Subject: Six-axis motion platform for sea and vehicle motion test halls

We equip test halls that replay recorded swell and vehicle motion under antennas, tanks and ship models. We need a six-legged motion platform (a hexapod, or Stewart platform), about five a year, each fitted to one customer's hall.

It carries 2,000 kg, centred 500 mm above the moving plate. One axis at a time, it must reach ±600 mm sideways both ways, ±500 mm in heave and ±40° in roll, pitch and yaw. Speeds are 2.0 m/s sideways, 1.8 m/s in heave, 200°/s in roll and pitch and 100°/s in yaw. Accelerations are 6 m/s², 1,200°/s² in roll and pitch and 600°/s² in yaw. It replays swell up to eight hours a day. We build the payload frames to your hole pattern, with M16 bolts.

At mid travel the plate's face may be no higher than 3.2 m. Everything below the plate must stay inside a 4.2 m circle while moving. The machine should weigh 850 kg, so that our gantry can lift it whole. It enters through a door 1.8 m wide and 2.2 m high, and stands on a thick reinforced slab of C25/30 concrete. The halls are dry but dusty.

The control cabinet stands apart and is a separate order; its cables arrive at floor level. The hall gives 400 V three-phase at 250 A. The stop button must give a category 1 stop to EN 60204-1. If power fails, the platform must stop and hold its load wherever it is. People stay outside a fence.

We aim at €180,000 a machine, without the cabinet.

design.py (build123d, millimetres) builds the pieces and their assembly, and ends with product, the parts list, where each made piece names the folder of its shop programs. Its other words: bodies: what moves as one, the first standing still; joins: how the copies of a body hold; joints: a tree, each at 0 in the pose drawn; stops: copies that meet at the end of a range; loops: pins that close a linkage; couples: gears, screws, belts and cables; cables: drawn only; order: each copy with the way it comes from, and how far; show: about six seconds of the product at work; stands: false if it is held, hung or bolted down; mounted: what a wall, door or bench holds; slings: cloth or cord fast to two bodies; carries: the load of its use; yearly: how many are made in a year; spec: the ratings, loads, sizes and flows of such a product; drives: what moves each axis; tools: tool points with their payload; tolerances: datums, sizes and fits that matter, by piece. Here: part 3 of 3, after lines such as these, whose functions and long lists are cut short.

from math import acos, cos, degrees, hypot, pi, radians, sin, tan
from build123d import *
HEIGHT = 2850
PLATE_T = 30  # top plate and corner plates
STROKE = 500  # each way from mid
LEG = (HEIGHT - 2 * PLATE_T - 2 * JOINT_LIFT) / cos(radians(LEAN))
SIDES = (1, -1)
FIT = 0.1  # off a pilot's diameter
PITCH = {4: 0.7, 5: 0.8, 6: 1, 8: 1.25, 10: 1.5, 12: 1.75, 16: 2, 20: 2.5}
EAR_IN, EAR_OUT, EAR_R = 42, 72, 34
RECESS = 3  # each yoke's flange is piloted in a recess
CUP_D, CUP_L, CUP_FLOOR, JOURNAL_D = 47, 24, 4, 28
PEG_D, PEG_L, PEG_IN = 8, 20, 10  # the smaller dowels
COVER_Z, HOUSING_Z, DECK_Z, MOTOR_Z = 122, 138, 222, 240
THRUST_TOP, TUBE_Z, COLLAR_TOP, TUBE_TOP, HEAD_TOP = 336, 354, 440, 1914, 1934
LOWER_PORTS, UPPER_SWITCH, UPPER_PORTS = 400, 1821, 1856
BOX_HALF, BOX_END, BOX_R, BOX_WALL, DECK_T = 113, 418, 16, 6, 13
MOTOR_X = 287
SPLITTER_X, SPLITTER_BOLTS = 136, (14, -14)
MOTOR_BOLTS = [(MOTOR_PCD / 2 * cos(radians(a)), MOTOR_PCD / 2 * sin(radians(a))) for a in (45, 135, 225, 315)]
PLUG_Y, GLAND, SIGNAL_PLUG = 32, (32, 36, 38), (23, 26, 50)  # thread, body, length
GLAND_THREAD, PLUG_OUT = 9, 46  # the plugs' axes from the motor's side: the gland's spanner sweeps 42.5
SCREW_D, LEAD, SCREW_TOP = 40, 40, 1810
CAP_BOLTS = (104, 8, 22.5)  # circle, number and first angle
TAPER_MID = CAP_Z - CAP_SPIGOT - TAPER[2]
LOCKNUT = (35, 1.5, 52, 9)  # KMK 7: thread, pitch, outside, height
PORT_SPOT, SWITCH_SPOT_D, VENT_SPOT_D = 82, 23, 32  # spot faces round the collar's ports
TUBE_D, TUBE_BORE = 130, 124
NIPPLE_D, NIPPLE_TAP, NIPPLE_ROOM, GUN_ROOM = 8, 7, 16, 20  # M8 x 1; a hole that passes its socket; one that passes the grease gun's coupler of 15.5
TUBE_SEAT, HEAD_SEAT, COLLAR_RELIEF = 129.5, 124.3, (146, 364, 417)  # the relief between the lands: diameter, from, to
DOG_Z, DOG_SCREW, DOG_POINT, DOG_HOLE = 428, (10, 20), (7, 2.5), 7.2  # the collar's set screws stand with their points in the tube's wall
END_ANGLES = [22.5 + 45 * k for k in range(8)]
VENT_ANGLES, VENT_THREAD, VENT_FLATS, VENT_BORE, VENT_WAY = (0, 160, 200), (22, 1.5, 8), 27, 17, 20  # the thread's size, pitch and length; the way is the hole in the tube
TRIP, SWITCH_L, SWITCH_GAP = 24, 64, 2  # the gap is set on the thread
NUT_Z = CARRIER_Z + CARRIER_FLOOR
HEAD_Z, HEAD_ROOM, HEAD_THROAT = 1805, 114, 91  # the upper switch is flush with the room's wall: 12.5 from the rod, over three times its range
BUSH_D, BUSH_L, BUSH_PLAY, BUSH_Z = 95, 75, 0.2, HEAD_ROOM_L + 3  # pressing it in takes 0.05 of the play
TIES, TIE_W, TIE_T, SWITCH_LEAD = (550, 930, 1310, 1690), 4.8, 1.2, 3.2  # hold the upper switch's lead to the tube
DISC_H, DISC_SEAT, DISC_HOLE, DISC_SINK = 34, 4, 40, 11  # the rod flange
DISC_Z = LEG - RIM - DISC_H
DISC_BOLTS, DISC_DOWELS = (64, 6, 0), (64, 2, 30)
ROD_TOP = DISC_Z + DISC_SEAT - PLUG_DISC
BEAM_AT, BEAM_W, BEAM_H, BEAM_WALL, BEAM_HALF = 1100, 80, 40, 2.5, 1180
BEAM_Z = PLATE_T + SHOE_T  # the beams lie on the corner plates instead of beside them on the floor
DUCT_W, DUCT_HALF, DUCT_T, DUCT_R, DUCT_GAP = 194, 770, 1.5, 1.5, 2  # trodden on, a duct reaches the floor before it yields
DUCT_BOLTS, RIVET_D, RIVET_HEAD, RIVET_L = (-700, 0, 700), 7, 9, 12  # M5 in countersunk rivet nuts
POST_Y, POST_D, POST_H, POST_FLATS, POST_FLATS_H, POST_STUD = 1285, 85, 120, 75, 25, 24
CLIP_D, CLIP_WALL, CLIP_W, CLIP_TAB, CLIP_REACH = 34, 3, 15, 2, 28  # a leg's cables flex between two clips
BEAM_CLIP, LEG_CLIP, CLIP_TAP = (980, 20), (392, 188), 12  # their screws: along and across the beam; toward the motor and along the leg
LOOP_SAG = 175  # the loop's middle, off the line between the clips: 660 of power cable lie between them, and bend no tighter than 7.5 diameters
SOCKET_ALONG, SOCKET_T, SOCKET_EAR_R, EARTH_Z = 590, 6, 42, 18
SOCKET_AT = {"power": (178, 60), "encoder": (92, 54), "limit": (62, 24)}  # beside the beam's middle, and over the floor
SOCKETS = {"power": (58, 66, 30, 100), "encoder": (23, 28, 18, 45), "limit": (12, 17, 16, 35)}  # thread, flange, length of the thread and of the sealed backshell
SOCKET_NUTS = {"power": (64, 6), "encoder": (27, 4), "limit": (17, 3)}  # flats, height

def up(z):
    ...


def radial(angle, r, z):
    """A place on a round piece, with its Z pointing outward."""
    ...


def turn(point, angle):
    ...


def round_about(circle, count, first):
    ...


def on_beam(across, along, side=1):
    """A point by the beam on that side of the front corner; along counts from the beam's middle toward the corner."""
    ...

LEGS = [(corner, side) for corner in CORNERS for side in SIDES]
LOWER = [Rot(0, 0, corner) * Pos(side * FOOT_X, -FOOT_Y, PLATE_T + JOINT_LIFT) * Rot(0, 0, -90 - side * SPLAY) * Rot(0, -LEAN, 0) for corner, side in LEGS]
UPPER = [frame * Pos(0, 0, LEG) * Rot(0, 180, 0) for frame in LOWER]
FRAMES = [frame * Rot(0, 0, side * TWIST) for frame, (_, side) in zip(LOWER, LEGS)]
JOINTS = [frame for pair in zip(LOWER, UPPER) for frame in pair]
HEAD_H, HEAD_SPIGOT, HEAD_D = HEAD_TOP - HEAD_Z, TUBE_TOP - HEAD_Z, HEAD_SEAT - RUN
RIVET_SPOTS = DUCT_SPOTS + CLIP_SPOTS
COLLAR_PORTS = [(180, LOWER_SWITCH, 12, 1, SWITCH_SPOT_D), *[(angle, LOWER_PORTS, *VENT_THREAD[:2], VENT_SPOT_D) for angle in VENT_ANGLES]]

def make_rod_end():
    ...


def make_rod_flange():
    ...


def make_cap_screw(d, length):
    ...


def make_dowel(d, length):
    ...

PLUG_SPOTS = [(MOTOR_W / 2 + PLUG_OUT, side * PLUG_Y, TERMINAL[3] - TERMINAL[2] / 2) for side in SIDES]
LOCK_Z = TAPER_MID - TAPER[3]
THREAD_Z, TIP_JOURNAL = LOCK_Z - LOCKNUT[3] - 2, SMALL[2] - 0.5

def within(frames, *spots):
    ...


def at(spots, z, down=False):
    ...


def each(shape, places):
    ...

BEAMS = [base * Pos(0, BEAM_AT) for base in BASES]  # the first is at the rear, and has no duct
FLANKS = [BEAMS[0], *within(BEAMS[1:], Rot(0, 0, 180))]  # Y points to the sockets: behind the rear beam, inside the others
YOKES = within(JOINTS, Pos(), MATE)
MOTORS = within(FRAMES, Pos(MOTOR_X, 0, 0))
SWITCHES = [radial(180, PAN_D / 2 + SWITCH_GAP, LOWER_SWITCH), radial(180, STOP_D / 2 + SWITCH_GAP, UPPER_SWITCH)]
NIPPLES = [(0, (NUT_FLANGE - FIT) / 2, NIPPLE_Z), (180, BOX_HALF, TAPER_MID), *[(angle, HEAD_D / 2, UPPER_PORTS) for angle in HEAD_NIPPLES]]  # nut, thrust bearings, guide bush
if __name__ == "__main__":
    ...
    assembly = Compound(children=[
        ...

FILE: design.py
        *each(make_rod_end(), within(FRAMES, up(ROD_TOP))),  # Rod end
        *each(make_rod_flange(), within(FRAMES, up(DISC_Z))),  # Rod flange
        *each(make_cap_screw(10, 30), within(FRAMES, *at(round_about(*DISC_BOLTS), DISC_Z + DISC_H - RECESS - DISC_SINK))),  # Flange screw
        *each(make_dowel(PEG_D, PEG_L), within(FRAMES, *at(round_about(*DISC_DOWELS), DISC_Z + DISC_SEAT - PEG_IN))),  # Flange dowel
    ])


# ================================================================ the product
AL, S355, STAINLESS = "aluminium 6061-T6", "structural steel S355", "stainless steel 304"
BLUE, SILVER, BRIGHT = "#0a48cf paint", "#d4d4d6 paint", "aluminium"


def made(name, material, finish, **more):
    return {name: {"folder": name.lower().replace(" ", "_"), "material": material, "finish": finish, **more}}


def bought(name, what, finish=None, material=None, grams=None, **more):
    given = {"finish": finish, "material": material, "grams": grams}
    return {name: {"bought": what, **{key: value for key, value in given.items() if value}, **more}}


def thread(male, d, pitch, start, end, xy=(0, 0)):
    return {"male": male, "d": d, "pitch": pitch, "from": [*xy, start], "to": [*xy, end]}


def side_thread(d, angle, outer, inner, z, pitch=1):
    return {"male": False, "d": d, "pitch": pitch, "from": point(radial(angle, outer, z)), "to": point(radial(angle, inner, z))}


def nipple_thread(angle, r, z, zero):
    return side_thread(NIPPLE_D, angle, r, r - NIPPLE_TAP, z - zero)


def point(frame, x=0, y=0, z=0):
    return [round(v, 3) for v in (frame * Pos(x, y, z)).position]


def way(frame, x=0, y=0, z=0):
    return [round(v, 6) for v in ((frame * Pos(x, y, z)).position - frame.position).normalized()]


MOTOR_NAME = "brushless servomotor, 196 frame, 400 V, 60 A, 70 N m rated, 250 N m peak, 5000 rpm, plain shaft, belt-drive bearing for 6 kN, with 24 V spring brake of 120 N m and multi-turn absolute encoder"
BELLOWS_NAME = "round bellows 190 x 274 x 232, ten folds, with cuffs and a zip"
SCREW_NAME = "ball screw 40 x 40 with machined ends and preloaded flanged nut DIN 69051"
PIECES = {
    **made("Corner plate", AL, BRIGHT, threads=[thread(False, 16, 2, 0, PLATE_T, (0, -POST_Y))]), **made("Top plate", AL, SILVER), **made("Beam", "aluminium 6063-T6", SILVER), **made("Beam shoe", AL, SILVER),
    **made("Duct", "aluminium 5052-H32", SILVER), **made("Socket plate", "aluminium 5052-H32", SILVER),
    **made("Datum post", AL, BRIGHT, threads=[thread(True, 16, 2, -3, -POST_STUD)]),
    **made("Foot block", AL, BRIGHT), **made("Head block", AL, BRIGHT), **made("Yoke", "aluminium 7075-T6", BRIGHT),
    **made("Cross", "case-hardening steel 16MnCr5", "blackened steel"), **made("Cross pin", "case-hardening steel 16MnCr5", "blackened steel"),
    **made("Belt cover", AL, BLUE), **made("Belt lid", AL, BLUE), **made("Belt housing", AL, BLUE), **made("End plate", AL, BLUE), **made("Motor plate", AL, BLUE),
    **made("Thrust housing", AL, BLUE, threads=[nipple_thread(*NIPPLES[1], DECK_Z)]), **made("Bearing cap", AL, BRIGHT), **made("Thrust shim", "spring steel", "steel"),
    **made("Tube collar", AL, BLUE, threads=[side_thread(d, angle, PORT_SPOT, COLLAR_RELIEF[0] / 2, z - THRUST_TOP, pitch) for angle, z, d, pitch, _ in COLLAR_PORTS]), **made("Tube", AL, BLUE),
    **made("Guide head", AL, BLUE, threads=[side_thread(12, 180, HEAD_D / 2, HEAD_ROOM / 2, UPPER_SWITCH - HEAD_Z), *[nipple_thread(*spot, HEAD_Z) for spot in NIPPLES[2:]]]),
    **made("Guide bush", "phosphor bronze", "bronze"), **made("Nut carrier", "aluminium 7075-T6", BRIGHT), **made("Stop pan", AL, BRIGHT), **made("Stop collar", AL, BRIGHT),
    **made("Rod ferrule", S355, "steel"), **made("Rod", S355, "chrome"), **made("Rod end", S355, "chrome"),
    **made("Tip ring", "acetal (POM)", "white plastic"), **made("Rod flange", AL, BRIGHT), **made("Shoulder sleeve", "case-hardening steel 16MnCr5", "steel"),
    **bought("Motor", MOTOR_NAME, "#232426 paint", AL, 42100,
             threads=[thread(male, d, pitch, z, z + length, (x, y)) for (x, y, z), (male, d, pitch, length) in zip(PLUG_SPOTS, ((False, GLAND[0], 1.5, GLAND_THREAD + 3), (True, SIGNAL_PLUG[0], 1, -16)))]),
    **bought("Motor shaft", MOTOR_NAME, "steel", "steel C45", 1900),
    **bought("Power gland", "EMC cable gland M32x1.5 for 18 to 25 mm, IP68", "nickel", "brass C360", 110, threads=[thread(True, GLAND[0], 1.5, 0, -GLAND_THREAD)]),
    **bought("Encoder plug", "M23 signal plug, 17 poles, keyed", "nickel", "zinc", 90, threads=[thread(False, SIGNAL_PLUG[0], 1, 0, -14)]),
    **bought("Ball screw", SCREW_NAME, "steel", "bearing steel 100Cr6", 14090, threads=[thread(True, *LOCKNUT[:2], THREAD_Z, LOCK_Z + 2), thread(False, 10, PITCH[10], SCREW_TOP + TIP_JOURNAL, SCREW_TOP - 10)]),
    **bought("Ball nut", SCREW_NAME, "steel", "bearing steel 100Cr6", 1950, threads=[nipple_thread(*NIPPLES[0], NUT_Z)]),
    **bought("Belt", "carbon-cord toothed belt HTD 976-8M-50", "black rubber", "rubber", 270),
    **bought("Screw pulley", "hobbed timing pulley HTD 60-8M-50 with flanges, ISO 13050, hard anodised, bore 60 H8", BRIGHT, "aluminium 7075-T6", 1100),
    **bought("Motor pulley", "hobbed timing pulley HTD 40-8M-50, ISO 13050, hard anodised, bore 65 H8", BRIGHT, "aluminium 7075-T6", 600),
    **bought("Screw bush", "self-centring keyless locking bush 32x60, 700 N m", "steel", "steel C45", 400), **bought("Motor bush", "self-centring keyless locking bush 38x65, 830 N m", "steel", "steel C45", 430),
    **bought("Lower seal", "shaft seal DIN 3760 A 32x62x8", "black rubber", "rubber FKM", 35), **bought("Upper seal", "shaft seal DIN 3760 A 45x62x8", "black rubber", "rubber FKM", 22),
    **bought("Sleeve O-ring", "ORING 35x1.5", "black rubber", "rubber FKM"),
    **bought("Tip circlip", "circlip DIN 472 52x2", "blackened steel", "spring steel", 10, flexible=True),
    **bought("Needle cup", "sealed needle bearing cup for universal joints 28x47x24, with axial needle bearing, greased for life", "steel", "bearing steel 100Cr6", 200),
    **bought("Cup circlip", "circlip DIN 472 47x1.75", "blackened steel", "spring steel", 8, flexible=True),  # picked by thickness, to leave the cross no end play
    **bought("Pulley circlip", "circlip DIN 471 25x1.2", "blackened steel", "spring steel", 2, flexible=True),
    **bought("Bellows", BELLOWS_NAME, "black rubber", "rubber", 725), **bought("Bellows cuff", BELLOWS_NAME, "black rubber", "rubber", 25),
    **bought("Band clamp", "worm-drive band clamp DIN 3017 180-200", "stainless steel", STAINLESS, 45, flexible=True),
    **bought("Thrust bearing cone", "tapered roller bearing 32207", "steel", "bearing steel 100Cr6", 290),
    **bought("Thrust bearing cup", "tapered roller bearing 32207", "steel", "bearing steel 100Cr6", 140),
    **bought("Pulley bearing inner", "sealed ball bearing 6405-2RS", "steel", "bearing steel 100Cr6", 260), **bought("Pulley bearing outer", "sealed ball bearing 6405-2RS", "steel", "bearing steel 100Cr6", 270),
    **bought("Tip bearing", "sealed ball bearing 6205-2RS", "steel", "bearing steel 100Cr6", 130),
    **bought("Locknut", "self-locking locknut KMK 7, M35x1.5", "steel", "steel C45", 80, threads=[thread(False, *LOCKNUT[:2], 0, LOCKNUT[3])]),
    **bought("Lower buffer", "cellular polyurethane ring buffer 110x50x20, 0.2 kJ at 12 mm", "#c9a23a plastic", "TPU", 90),
    **bought("Upper buffer", "cellular polyurethane ring buffer 114x91x35, 0.24 kJ at 21 mm", "#c9a23a plastic", "TPU", 83),
    **bought("Lower crush ring", "wound aluminium honeycomb energy absorber 110x50x140, pre-crushed, with end skins, 50 kN over 98 mm", BRIGHT, "aluminium 5052-H32", 190),
    **bought("Upper crush ring", "wound aluminium honeycomb energy absorber 110x91x200, pre-crushed, with end skins, 30 kN over 140 mm", BRIGHT, "aluminium 5052-H32", 130),
    **bought("Guide ring", "slit piston guide ring, bronze-filled PTFE, 15x1.5 for bore 124", "#6b5433 plastic", "PTFE", 28, flexible=True),
    **bought("Wiper", "metal-cased rod wiper 88.9x101.6x8", "black rubber", "rubber NBR", 40),
    **bought("Limit switch", "inductive proximity switch M12x1, 24 V 10 mA, normally closed, 4 mm on all metals, with lead", "#0a48cf plastic", "PBT-GF30", 30, threads=[thread(True, 12, 1, 0, SWITCH_L - 8)]),
    **bought("Switch nut", "ISO4035 M12x1"),
    **bought("Grease nipple", "grease nipple DIN 71412 A M8x1", "brass", "brass C360", 5, threads=[thread(True, NIPPLE_D, 1, 0, 1.5 - NIPPLE_TAP)]),
    **bought("Grease plug", "ribbed hole plug 20", "#0a48cf plastic", "LDPE", 1),
    **bought("Cable clip", "rubber-lined P-clip DIN 3016 34x15", "stainless steel", STAINLESS, 22), **bought("Cable tie", "cable tie 450x4.8", "#0a48cf plastic", "PA6", 3, flexible=True),
    **bought("Breather", "sintered breather M10x1", "brass", "brass C360", 8, threads=[thread(True, 10, 1, 0, -6)]),
    **bought("Vent filter", "breather filter M22x1.5, bore 17, stainless mesh of 60 um, 280 L/min at 15 mbar", "brass", "brass C360", 32, threads=[thread(True, *VENT_THREAD[:2], 0, -VENT_THREAD[2])]),
    **bought("Tube screw", "set screw with dog point ISO 4028 M10x20", BLUE, "bolt steel 23MnB4", 9, threads=[thread(True, DOG_SCREW[0], PITCH[DOG_SCREW[0]], 0, DOG_POINT[1] - DOG_SCREW[1])]),
    **bought("Splitter", "sensor splitter, two M8 plugs to one M12, 24 V", "black plastic", "PA6", 60),
    **bought("Rivet nut", "countersunk blind rivet nut M5", "zinc steel", "mild steel S235", 2, threads=[thread(False, 5, PITCH[5], 0, -RIVET_L)]),
    **bought("Beam plug", "ribbed plug for tube 80x40x2.5", "light grey plastic", "LDPE", 20),
    **{name: piece for kind, what, pitch, grams in (("power", "M58 power socket, 4 + 4 poles, 630 V 150 A", 2, 600), ("encoder", "M23 signal socket, 17 poles", 1, 90), ("limit", "M12 socket, 5 poles", 1, 25))
       for name, piece in {**bought(f"{kind.title()} socket", f"{what}, keyed, for a bulkhead, with backshell and cable grip, IP67", "nickel", "zinc", grams, threads=[thread(True, SOCKETS[kind][0], pitch, 0, -SOCKETS[kind][2])]),
                           **bought(f"{kind.title()} socket nut", f"panel locknut M{SOCKETS[kind][0]}x{pitch}", "nickel", "brass C360", grams // 14 + 2, threads=[thread(False, SOCKETS[kind][0], pitch, 0, SOCKET_NUTS[kind][1])])}.items()},
    **bought("Tip washer", "washer ISO 7093 10.5x30x2.5", "zinc steel", "mild steel S235", 12), **bought("Plate washer", "ISO7089 M10"),
    **bought("Block dowel", "ISO2338 12x30"), **bought("Beam dowel", "ISO2338 8x20"), **bought("Cover dowel", "ISO2338 8x20"), **bought("Flange dowel", "ISO2338 8x20"),
    **bought("Duct screw", "ISO7380 M5x12"), **bought("Clip screw", "ISO7380 M5x12"), **bought("Nest magnet", "MAGNET 12x4"),
    **bought("Motor nut", "ISO7040 M12"), **bought("Earth nut", "ISO4032 M8"), **bought("Head screw", "ISO4762 M6x10", BLUE),
    **{f"{name} screw": {"bought": f"ISO4762 {size}"} for name, size in (
        ("Beam", "M8x20"), ("Block", "M12x35"), ("Yoke", "M10x40"), ("Cover", "M8x30"), ("Pillar", "M10x35"), ("End", "M6x16"), ("Tension", "M8x30"), ("Plate", "M10x35"), ("Motor", "M12x45"), ("Thrust", "M10x120"),
        ("Cap", "M8x25"), ("Collar", "M10x30"), ("Nut", "M8x25"), ("Ferrule", "M6x55"), ("Flange", "M10x30"), ("Earth", "M8x25"), ("Tip", "M10x20"), ("Splitter", "M4x25"))},
}


def copies(name, index, count=1):
    """The copies of a piece that belong to one leg, joint, yoke or beam."""
    return [f"{name}-{index * count + k + 1}" for k in range(count)]


def one(name, index):
    return f"{name}-{index + 1}"


def put(names, frame=None, to=(0, 0, 1), travel=None, **more):
    step = {"put": [names] if isinstance(names, str) else names, **more}
    return step if travel is None else {**step, "from": way(frame or Pos(), *to), "travel": travel}


def group(name, *steps):
    return {"group": name, "steps": list(steps)}


def outward(angle):
    return (*turn((1, 0), angle), 0)


DOWN, UP = (0, 0, -1), (0, 0, 1)
bodies, joins, joints, loops, couples, drives, stops, slings, order = {"base": []}, [], [], [], [], [], [], [], []


def yoke_set(y):
    return [one("Yoke", y), *copies("Yoke screw", y, 4), *copies("Needle cup", y, 2), *copies("Cup circlip", y, 2)]


def yoke_steps(y):
    return [put(one("Yoke", y), YOKES[y], UP, 30), put(copies("Yoke screw", y, 4), YOKES[y], UP, 170)]


def cup_steps(y):
    return [put(one(name, 2 * y + k), YOKES[y], outward(180 * k), 40) for name in ("Needle cup", "Cup circlip") for k in (0, 1)]


def cross_steps(j):
    """A block's yoke, with the cross in it."""
    return [*yoke_steps(2 * j), put(one("Cross", j), JOINTS[j], (1, 0, 0), 150), *cup_steps(2 * j)]


def pin_steps(j):
    """The pin joins the cross to the leg's yoke."""
    return [put(one("Cross pin", j), JOINTS[j], (0, 1, 0), 150), *cup_steps(2 * j + 1)]


def bellows_steps(j):
    return [put(names, in_place="opened") for names in ([one("Bellows", j), one("Bellows cuff", j)], one("Band clamp", 2 * j + 1), one("Band clamp", 2 * j))]


# The base is levelled and anchored first. Each leg is then pinned to its foot and propped; the top plate hangs from a crane while the legs are screwed to it one by one.
# Screws on the legs are set with thread-locker. The belt is tensioned with the lid off, until a plucked span sounds 137 Hz (1.7 kN); it is inspected, and a motor changed,
# the same way, with the platform let down on its buffers. For a new belt the platform is propped and the housing jacked 80 off its cover, on studs in place of the pillar screws.
joins += [[magnet, post, "glue"] for magnet, post in zip(copies("Nest magnet", 0, 3), copies("Datum post", 0, 3))]
order += [put(copies("Corner plate", 0, 3)), put(copies("Datum post", 0, 3), None, UP, 30), put(copies("Nest magnet", 0, 3), None, UP, 20)]
for b, (beam, flank) in enumerate(zip(BEAMS, FLANKS)):
    joins += [[one("Beam", b), copy, "weld"] for name in ("Beam shoe", "Socket plate") for copy in copies(name, b, 2)] + [[plug, one("Beam", b), "press"] for plug in copies("Beam plug", b, 2)]
    joins += [[dowel, shoe, "press"] for dowel, shoe in zip(copies("Beam dowel", b, 2), copies("Beam shoe", b, 2))] + [[nut, one("Beam", b), "crimp"] for nut in copies("Rivet nut", b, len(RIVET_SPOTS))]
    sockets = [put([one(f"{kind.title()} {name}", 2 * b + k) for kind in SOCKETS], flank, outward(180 * k + angle), 40) for k in (0, 1) for name, angle in (("socket", 0), ("socket nut", 180))]
    earth = [put("Earth screw-1", flank, outward(0), 30), *[put(nut, flank, outward(180), 25) for nut in copies("Earth nut", 0, 2)]] * (b == 0)
    order += [group(f"beam {b + 1}", put(one("Beam", b)), put(copies("Beam shoe", b, 2), None, DOWN, 30), put(copies("Socket plate", b, 2), None, DOWN, 50), put(copies("Rivet nut", b, len(RIVET_SPOTS)), None, UP, 20),
                    *[put(one("Beam plug", 2 * b + k), beam, outward(180 * k), 30) for k in (0, 1)], *earth, *sockets),
              put(f"@beam {b + 1}", None, UP, 60), put(copies("Beam dowel", b, 2), None, UP, 60), put(copies("Beam screw", b, 8), None, UP, 60),
              put(copies("Cable clip", b, 2), None, UP, 20), put(copies("Clip screw", b, 2), None, UP, 50)]

for i in range(len(LEGS)):
    order += [group(f"foot {i + 1}", put(one("Foot block", i)), put(copies("Block dowel", 2 * i, 2), None, DOWN, 25)), put(f"@foot {i + 1}", None, UP, 30), put(copies("Block screw", 2 * i, 4), None, UP, 120),
              *cross_steps(2 * i)]

bodies["platform"] = ["Top plate-1"]
for i, (leg, lower, upper) in enumerate(zip(FRAMES, LOWER, UPPER)):
    n, foot, head = i + 1, 2 * i, 2 * i + 1
    my = lambda name: one(name, i)
    first, second = (lambda name: one(name, 2 * i)), (lambda name: one(name, 2 * i + 1))
    several = lambda *counted: [copy for name, count in counted for copy in copies(name, i, count)]
    body = {part: f"{part} {n}" for part in ("foot cross", "cylinder", "rotor", "screw", "rod", "head cross")}
    nipples, ties = copies("Grease nipple", i, len(NIPPLES)), copies("Cable tie", i, len(TIES))
    clip, clip_screw = one("Cable clip", len(LEGS) + i), one("Clip screw", len(LEGS) + i)

    bodies["platform"] += [my("Head block"), *copies("Block screw", head, 4), *copies("Block dowel", head, 2), *yoke_set(2 * head), one("Bellows cuff", head), one("Band clamp", 2 * head)]
    bodies[body["foot cross"]] = [first("Cross"), first("Cross pin")]
    bodies[body["cylinder"]] = [
        *yoke_set(2 * foot + 1), one("Bellows", foot), one("Band clamp", 2 * foot + 1), *nipples[1:], *ties, clip, clip_screw,
        *map(my, ("Belt cover", "Belt lid", "Belt housing", "End plate", "Motor plate", "Motor", "Power gland", "Encoder plug", "Belt", "Pulley bearing outer", "Thrust housing", "Lower seal", "Upper seal",
                  "Bearing cap", "Tube collar", "Tube", "Guide head", "Guide bush", "Wiper", "Grease plug", "Splitter")),
        *several(("Cover screw", 6), ("Pillar screw", 4), ("Cover dowel", 2), ("End screw", 4), ("Tension screw", 2), ("Plate washer", 4), ("Plate screw", 4), ("Motor screw", 4), ("Motor nut", 4), ("Thrust screw", 4),
                 ("Thrust bearing cup", 2), ("Cap screw", 8), ("Collar screw", 6), ("Thrust shim", 2), ("Tube screw", 8), ("Head screw", 8), ("Limit switch", 2), ("Switch nut", 2), ("Breather", 1), ("Vent filter", 3), ("Splitter screw", 2))]
    bodies[body["rotor"]] = [*map(my, ("Motor shaft", "Motor pulley", "Motor bush"))]
    bodies[body["screw"]] = [*map(my, ("Ball screw", "Shoulder sleeve", "Sleeve O-ring", "Screw pulley", "Screw bush", "Pulley bearing inner", "Pulley circlip", "Locknut", "Tip bearing", "Tip ring", "Tip circlip", "Tip washer", "Tip screw")),
                             *copies("Thrust bearing cone", i, 2)]
    bodies[body["rod"]] = [*map(my, ("Ball nut", "Nut carrier", "Guide ring", "Lower crush ring", "Lower buffer", "Stop pan", "Rod ferrule", "Rod", "Upper buffer", "Upper crush ring", "Stop collar", "Rod end", "Rod flange")), nipples[0],
                           *several(("Nut screw", 8), ("Ferrule screw", 12), ("Flange screw", 6), ("Flange dowel", 2)), *yoke_set(2 * head + 1), one("Bellows", head), one("Band clamp", 2 * head + 1)]
    bodies[body["head cross"]] = [second("Cross"), second("Cross pin")]

    for j, block, seat in ((foot, my("Foot block"), my("Belt cover")), (head, my("Head block"), my("Rod flange"))):
        joins += [[one("Cross pin", j), one("Cross", j), "press"], *[[dowel, block, "press"] for dowel in copies("Block dowel", j, 2)]]
        joins += [[copy, one("Yoke", y), how] for y in (2 * j, 2 * j + 1) for name, how in (("Needle cup", "press"), ("Cup circlip", "snap")) for copy in copies(name, y, 2)]
        cuff, bellows, bands = one("Bellows cuff", j), one("Bellows", j), copies("Band clamp", j, 2)  # stretched over both seats, then clamped
        joins += [[cuff, block, "press"], [bellows, seat, "press"], [bands[0], cuff, "clamp"], *[[clamp, bellows, "clamp"] for clamp in bands]]
    # The rod's seams are TIG butt welds through the whole wall, dressed flush: the rod end's on its spigot, the ferrule's from both sides. It is straightened, ground and plated afterwards.
    joins += [[my(a), my(b), how] for a, b, how in (
        ("Tube", "Tube collar", "glue"), ("Guide head", "Tube", "glue"), ("Rod ferrule", "Rod", "weld"), ("Rod end", "Rod", "weld"), ("Guide bush", "Guide head", "press"), ("Wiper", "Guide head", "press"),
        ("Upper buffer", "Rod ferrule", "glue"), ("Upper crush ring", "Upper buffer", "glue"), ("Stop collar", "Upper crush ring", "glue"),
        ("Lower crush ring", "Nut carrier", "glue"), ("Lower buffer", "Lower crush ring", "glue"), ("Stop pan", "Lower buffer", "glue"), ("Guide ring", "Nut carrier", "snap"),
        ("Tip bearing", "Tip ring", "press"), ("Tip circlip", "Tip ring", "snap"), ("Pulley bearing inner", "Ball screw", "press"), ("Pulley circlip", "Ball screw", "snap"),
        ("Screw bush", "Ball screw", "press"), ("Screw bush", "Screw pulley", "press"), ("Motor bush", "Motor shaft", "press"), ("Motor bush", "Motor pulley", "press"),
        ("Lower seal", "Thrust housing", "press"), ("Upper seal", "Bearing cap", "press"), ("Grease plug", "Tube", "press"))]
    joins += [[dowel, my(seat), "press"] for name, seat in (("Cover dowel", "Belt housing"), ("Flange dowel", "Rod end")) for dowel in copies(name, i, 2)] + [[tie, my("Tube"), "tie"] for tie in ties]
    slings += [[one("Bellows", foot), "base", body["cylinder"]], [one("Bellows", head), "platform", body["rod"]]]

    hinge = lambda name, on, moves, frame, axis, **more: {"name": name, "type": "hinge", "on": on, "moves": moves, "at": point(frame), "axis": way(frame, *axis), **more}
    joints += [hinge(f"foot sway {n}", "base", body["foot cross"], lower, (1, 0, 0), range=[-30, 30]),
               hinge(f"foot lean {n}", body["foot cross"], body["cylinder"], lower, (0, 1, 0), range=[-30, 30]),
               {"name": f"leg {n}", "type": "turn-slide", "on": body["cylinder"], "moves": body["rod"], "at": point(leg, z=HEAD_Z + BUSH_Z + BUSH_L / 2), "axis": way(leg, *UP),
                "range": {"slide": [-STROKE, STROKE], "turn": [-60, 60]}},
               hinge(f"screw {n}", body["cylinder"], body["screw"], leg * up(TAPER_MID), UP),
               hinge(f"motor {n}", body["cylinder"], body["rotor"], MOTORS[i] * up(MOTOR_Z), UP),
               hinge(f"head lean {n}", body["rod"], body["head cross"], upper, (0, 1, 0), range=[-50, 50])]
    if i == 0:
        joints += [hinge("head sway 1", body["head cross"], "platform", upper, (1, 0, 0), range=[-50, 50])]
    else:
        loops += [{"between": [body["head cross"], "platform"], "at": point(upper, side * (EAR_IN + CUP_L / 2)), "axis": way(upper, 1, 0, 0)} for side in SIDES]  # a journal in each cup
    couples += [{"follows": f"screw {n}", "drive": f"leg {n}.slide", "ratio": -360 / LEAD, "between": [my("Ball screw"), my("Ball nut")], "unit": True},
                {"follows": f"motor {n}", "drive": f"screw {n}", "between": [my("Motor pulley"), my("Screw pulley")], "belt": my("Belt")}]
    stops += [{"joint": f"leg {n}.slide", "at": -STROKE, "between": [my("Stop pan"), my("Bearing cap")]}, {"joint": f"leg {n}.slide", "at": STROKE, "between": [my("Stop collar"), my("Guide head")]}]
    # 70 and 250 N m x 1.5 x 2 pi / 40 mm x 0.87; 5000 rpm / 1.5 x 40 mm. Two tonnes, centred 500 over the plate, ask 13 800 N at the ends of the rated travels
    drives += [{"joint": f"leg {n}.slide", "by": [my("Motor"), my("Motor shaft")], "rated": 14300, "peak": 51200, "speed": 2220, "brake": True}]

    on = lambda names, to, travel: put(names, leg, to, travel)
    all_round = lambda name, angles: [on(copy, outward(angle), 30) for copy, angle in zip(copies(name, i, len(angles)), angles)]
    from_beside = lambda names, spots, lift, reach: [put(name, path=[[lift * v for v in way(leg, *UP)], [reach * v for v in way(leg, *spot)]]) for name, spot in zip(names, spots)]
    order += [group(
        f"leg {n}",
        put([my("Ball screw"), my("Ball nut")]), on(my("Nut carrier"), DOWN, 970), on(copies("Nut screw", i, 8), UP, 60), on(nipples[0], outward(0), 25),
        group(f"tip {n}", put(my("Tip ring")), on(my("Tip bearing"), DOWN, 30), on(my("Tip circlip"), DOWN, 15)), on(f"@tip {n}", UP, 25), on(my("Tip washer"), UP, 20), on(my("Tip screw"), UP, 35),
        group(f"rod {n}", put(my("Rod")), on(my("Rod ferrule"), DOWN, 25), on(my("Rod end"), UP, 25), on(copies("Flange dowel", i, 2), UP, 20), on(my("Upper buffer"), UP, 1500),
              on(my("Upper crush ring"), UP, 1500), on(my("Stop collar"), UP, 1300)),
        on(f"@rod {n}", UP, 790), on(copies("Ferrule screw", i, 12), DOWN, 70), on(my("Guide ring"), UP, 1550),
        group(f"buffer {n}", put(my("Stop pan")), on(my("Lower buffer"), UP, 40), on(my("Lower crush ring"), UP, 40)), on(f"@buffer {n}", DOWN, 920),
        on(my("Shoulder sleeve"), DOWN, 250), on(my("Sleeve O-ring"), DOWN, 230),  # the ring is greased, and stretched over the locknut's thread
        group(f"cap {n}", put(my("Bearing cap")), on(my("Upper seal"), UP, 15)), on(f"@cap {n}", DOWN, 250),
        on([first("Thrust bearing cone"), first("Thrust bearing cup")], DOWN, 230), on([second("Thrust bearing cone"), second("Thrust bearing cup")], DOWN, 210), on(my("Locknut"), DOWN, 180),
        on(my("Thrust housing"), DOWN, 230), on(first("Thrust shim"), outward(90), 120), on(second("Thrust shim"), outward(270), 120),
        *from_beside(copies("Cap screw", i, 8), round_about(*CAP_BOLTS), 40, 120), on(my("Lower seal"), DOWN, 170),
        group(f"tube {n}", put(my("Guide head")), on(my("Guide bush"), UP, 95), on(my("Wiper"), UP, 20), on(my("Tube"), DOWN, 120), on(my("Tube collar"), DOWN, 100),
              *all_round("Head screw", END_ANGLES), *all_round("Tube screw", END_ANGLES)),
        on(f"@tube {n}", UP, 2250), on(copies("Collar screw", i, 6), UP, 40),
        on(my("Screw pulley"), DOWN, 110), on(my("Screw bush"), DOWN, 80), on([my("Pulley bearing outer"), my("Pulley bearing inner")], DOWN, 35), on(my("Pulley circlip"), DOWN, 10),
        group(f"housing {n}", put(my("Belt housing")), on(copies("Cover dowel", i, 2), DOWN, 20)), on(f"@housing {n}", DOWN, 120), on(copies("Thrust screw", i, 4), UP, 140),
        group(f"motor {n}", put([my("Motor"), my("Motor shaft")]), on(my("Motor plate"), DOWN, 90), on(copies("Motor screw", i, 4), DOWN, 65),
              *from_beside(copies("Motor nut", i, 4), MOTOR_BOLTS, 25, 50), on(my("Motor pulley"), DOWN, 100), on(my("Motor bush"), DOWN, 60)),
        on(f"@motor {n}", UP, 110), on(copies("Plate washer", i, 4), UP, 20), on(copies("Plate screw", i, 4), UP, 45), put(my("Belt"), in_place="wound"),  # an endless belt, looped over both pulleys
        group(f"cover {n}", put(my("Belt cover")), *yoke_steps(2 * foot + 1)), on(f"@cover {n}", DOWN, 40), on(copies("Pillar screw", i, 4), DOWN, 45),
        on(my("End plate"), outward(0), 20), on(copies("End screw", i, 4), outward(0), 30), on(copies("Tension screw", i, 2), outward(0), 40),
        on(my("Belt lid"), DOWN, 20), on(copies("Cover screw", i, 6), DOWN, 45), on(my("Breather"), outward(0), 20), on(my("Grease plug"), outward(0), 20),
        *[on(copy, outward(angle), 20) for copy, (angle, *_) in zip(nipples[1:], NIPPLES[1:])],
        on(copies("Limit switch", i, 2), outward(180), 60), on(copies("Switch nut", i, 2), outward(180), 60), *all_round("Vent filter", VENT_ANGLES), put(ties, in_place="tied"),
        on(my("Splitter"), UP, 20), on(copies("Splitter screw", i, 2), UP, 35), on([my("Power gland"), my("Encoder plug")], DOWN, 25), *[on(copy, outward(90 * LEGS[i][1]), 50) for copy in (clip, clip_screw)],
        on(my("Rod flange"), UP, 30), on(copies("Flange screw", i, 6), UP, 50), *yoke_steps(2 * head + 1),
        group(f"head {n}", put(my("Head block")), *cross_steps(head)), on(f"@head {n}", UP, 120), *pin_steps(head)),
        put(f"@leg {n}", None, UP, 120), *pin_steps(foot)]

order += [put("Top plate-1", None, UP, 40), *[put(copies(name, 2 * i + 1, count), None, UP, 50) for i in range(len(LEGS)) for name, count in (("Block screw", 4), ("Block dowel", 2))],
          *[step for j in range(len(JOINTS)) for step in bellows_steps(j)], put(copies("Duct", 0, 2), None, UP, 90), put(copies("Duct screw", 0, 6), None, UP, 20)]

# Supplies and signals. The cabinet stands apart: 400 V three-phase, 250 A, isolator, six fused amplifiers on one DC bus (the fastest heave draws 100 kW), braking resistor,
# fused 24 V 20 A supply with a buffer, and a two-channel safety controller.
# Stop button, fence interlock and loss of mains give a category 1 stop (SS1): all six legs ramp down together along the validated path, within the rated accelerations
# (6 m/s2, 0.35 s at most), on the energy that they feed back. The brakes close at rest, and after 0.5 s the torque is taken off whatever the controller does.
# An amplifier's fault, a following error, a limit switch or overspeed takes the torque off at once and drops the brakes: 28.3 kN a leg, which is 19 m/s2 going down,
# 25 going up and 16 sideways; plate, payload threads and anchors are sized for that. No stop uses the peak torque. Overspeed is any speed, by the encoder,
# that 13 m/s2 of the leg would not shed before its switch, so at full speed the brakes are called 214 before the buffer. For each leg:
#   motor    400 V, 60 A, 230 A for a second, from its amplifier   orange 4 x 16 mm2, 90 C, with the motor's earth (70 A in free air); gland and terminals, M58 socket
#            1.17 N m/A, so 353 V at 5000 rpm
#   brake    24 V 1.5 A, from the amplifier's brake output         a pair of 1.5 mm2 in the orange cable
#   encoder  8 V 0.15 A, to the amplifier's feedback input         green, M23 plug and socket; the winding's thermistor with it
#   two limit switches, 24 V 10 mA, to the amplifier's limit inputs and the stop   thin leads to the splitter, then black, M12 socket
# The cabinet's own cables (4 x 25 mm2 for a motor) plug into the sockets; those for the four inner plates are laid over the rear beam, not under it. Its 70 mm2 earth goes between the two nuts of the earth screw;
# the paint is masked under that, the sockets, the duct screws and the beam shoes. A leg's cable is changed whole, with its socket.
# Each cable: diameter, finish, and its place in a clip
LEADS = {"power": (24, "#e8731c rubber", (4.8, 0)), "encoder": (9, "#2f9e44 rubber", (-11.5, 3.8)), "limit": (6, "black rubber", (-10.5, -4.5))}


def loop_middle(start, end, sag):
    """Where a free loop stands furthest off the line between its ends."""
    (body, top, leaves), (_, low, enters) = start, end
    top, low = Vector(top), Vector(low)
    middle = (top + low) / 2 + sag * (Vector(leaves) - Vector(enters)).normalized()
    return [body, point(Pos(middle)), way(Pos(), *(low - top))]

def cable(i, kind):
    """From the motor or the splitter to the clip on the leg, in a free loop to the clip on the beam, and on to its socket."""
    (corner, side), leg, (d, finish, lane) = LEGS[i], FRAMES[i], LEADS[kind]
    flank = 1 if (corner, side) in ((120, 1), (240, -1)) else -1
    middle = CLIP_D / 2 + CLIP_WALL + 0.2
    beside, over = CLIP_REACH + lane[0], middle + lane[1]

    def hung(spot, heading):
        return [f"cylinder {i + 1}", point(leg, *spot), way(leg, *heading)]

    def laid(along, across, z):
        return ["base", point(Rot(0, 0, corner), *on_beam(BEAM_AT + flank * across, along, side), z), way(Rot(0, 0, corner), *on_beam(0, -1, side))]

    if kind == "limit":
        route = [hung((SPLITTER_X, side * 56, DECK_Z + 8), (0, side, 0)), *[hung((x, side * (BOX_HALF + over), MOTOR_Z), (1, 0, 0)) for x in (SPLITTER_X + 60, LEG_CLIP[0] - 20)]]
    else:
        (x, y, z), length = (PLUG_SPOTS[0], GLAND[2]) if kind == "power" else (PLUG_SPOTS[1], SIGNAL_PLUG[2] + 2)
        route = [hung((MOTOR_X + x, y, MOTOR_Z + z - length), DOWN)]
    route += [hung((LEG_CLIP[0] + beside, side * (BOX_HALF + over), LEG_CLIP[1] + end * CLIP_W), DOWN) for end in SIDES]
    clipped = (BEAM_CLIP[1] + CLIP_REACH + flank * lane[1], BEAM_Z + BEAM_H + middle - lane[0])
    in_clip = [laid(BEAM_CLIP[0] + end * CLIP_W, *clipped) for end in SIDES]
    route += [loop_middle(route[-1], in_clip[0], LOOP_SAG + lane[0]), *in_clip]
    across, z = SOCKET_AT[kind]
    if kind != "power":  # straight on until the power cable has left, then down into the duct's mouth
        route += [laid(DUCT_HALF + (110 if kind == "encoder" else 170), *clipped), laid(DUCT_HALF, across, max(z, BEAM_Z + d))]
    return {"d": d, "finish": finish, "through": route + [laid(SOCKET_ALONG + SOCKET_T / 2 + SOCKETS[kind][3], across, z)]}


def switch_lead(i, upper):
    """From a limit switch round the collar to the splitter; the upper one comes down the tube, under its ties."""
    side, tied = LEGS[i][1], -(TUBE_D + SWITCH_LEAD) / 2 - FIT
    tail, x = point(SWITCHES[upper], z=SWITCH_L), SPLITTER_X + (8 if upper else -8)
    start = [(tail, (-1, 0, 0)), ((tail[0] - 14, 0, tail[2] - 24), (0.3, 0, -1)), ((tied, 0, TIES[-1] + TIE_W), DOWN), ((tied, 0, TIES[0] - TIE_W), DOWN), ((-82, -side * 62, COLLAR_TOP - 5), (0.4, -side, -1))] if upper else \
        [(tail, (-1, 0, 0)), ((tail[0] - 12, -side * 30, tail[2] - 4), (0.4, -side, -0.1))]
    route = [*start, ((0, -side * (104 + 5 * upper), THRUST_TOP + 32), (1, 0, 0)), ((BOX_HALF - 20, -side * (96 + 5 * upper), THRUST_TOP + 22), (1, 0, -0.2)), ((x, -side * (92 + 5 * upper), THRUST_TOP - 30), DOWN), ((x, -side * 56, DECK_Z + 8), (0, side, 0))]
    return {"d": SWITCH_LEAD, "finish": "black rubber", "through": [[f"cylinder {i + 1}", point(FRAMES[i], *spot), way(FRAMES[i], *heading)] for spot, heading in route]}


def pose(seconds, x=0, y=0, z=0, roll=0, pitch=0, yaw=0):
    """The six leg lengths that put the middle of the plate's top face there."""
    move = Pos(x, y, HEIGHT + z) * Rot(roll, pitch, yaw) * up(-HEIGHT)
    return {"move": {f"leg {i + 1}.slide": round(((move * top).position - foot.position).length - LEG, 1) for i, (foot, top) in enumerate(zip(LOWER, UPPER))}, "seconds": seconds}


product = {
    "name": "Hexapod motion platform",
    "yearly": 5,
    "pieces": PIECES,
    "bodies": bodies, "joins": joins, "joints": joints, "loops": loops, "couples": couples, "stops": stops, "slings": slings, "drives": drives,
    "tools": [{"on": "Top plate-1", "at": [0, 0, HEIGHT], "payload_kg": 2000}],
    "carries": [{"on": ["Top plate-1"], "newtons": 19620}],
    "cables": [cable(i, kind) for i in range(len(LEGS)) for kind in LEADS] + [switch_lead(i, upper) for i in range(len(LEGS)) for upper in (0, 1)],
    "order": order,
    "show": [pose(0.7, z=500), pose(1, z=-500), pose(0.8, x=600), pose(0.8, y=-600), pose(0.8, roll=40), pose(0.8, pitch=-40), pose(0.8, yaw=40),
             pose(0.7, x=-200, z=150, roll=-10, pitch=12, yaw=-12), pose(0.6)],
    # Pieces that share two dowels are lined up by their pilot holes and screwed together on the bench, reamed H7 through both, and marked as a pair before they are coated.
    "tolerances": {"together": [["Corner plate", "Foot block"], ["Top plate", "Head block"], ["Belt cover", "Belt housing"], ["Rod flange", "Rod end"]]},
    "stands": False, "mounted": copies("Corner plate", 0, 3),
    "spec": {"grams": 850000, "size": [None, None, HEIGHT], "volts": 400,
             "loads": [{"on": "Top plate-1", "newtons": 31600, "way": [0, 0, -1]}, {"on": "Top plate-1", "newtons": 12000, "way": [1, 0, 0]},  # two tonnes at 6 m/s2, up and sideways
                       # and stopped by the brakes: going down, going up, and sideways
                       {"on": "Top plate-1", "newtons": 58000, "way": [0, 0, -1]}, {"on": "Top plate-1", "newtons": 31000, "way": [0, 0, 1]}, {"on": "Top plate-1", "newtons": 32000, "way": [1, 0, 0]}]},
}
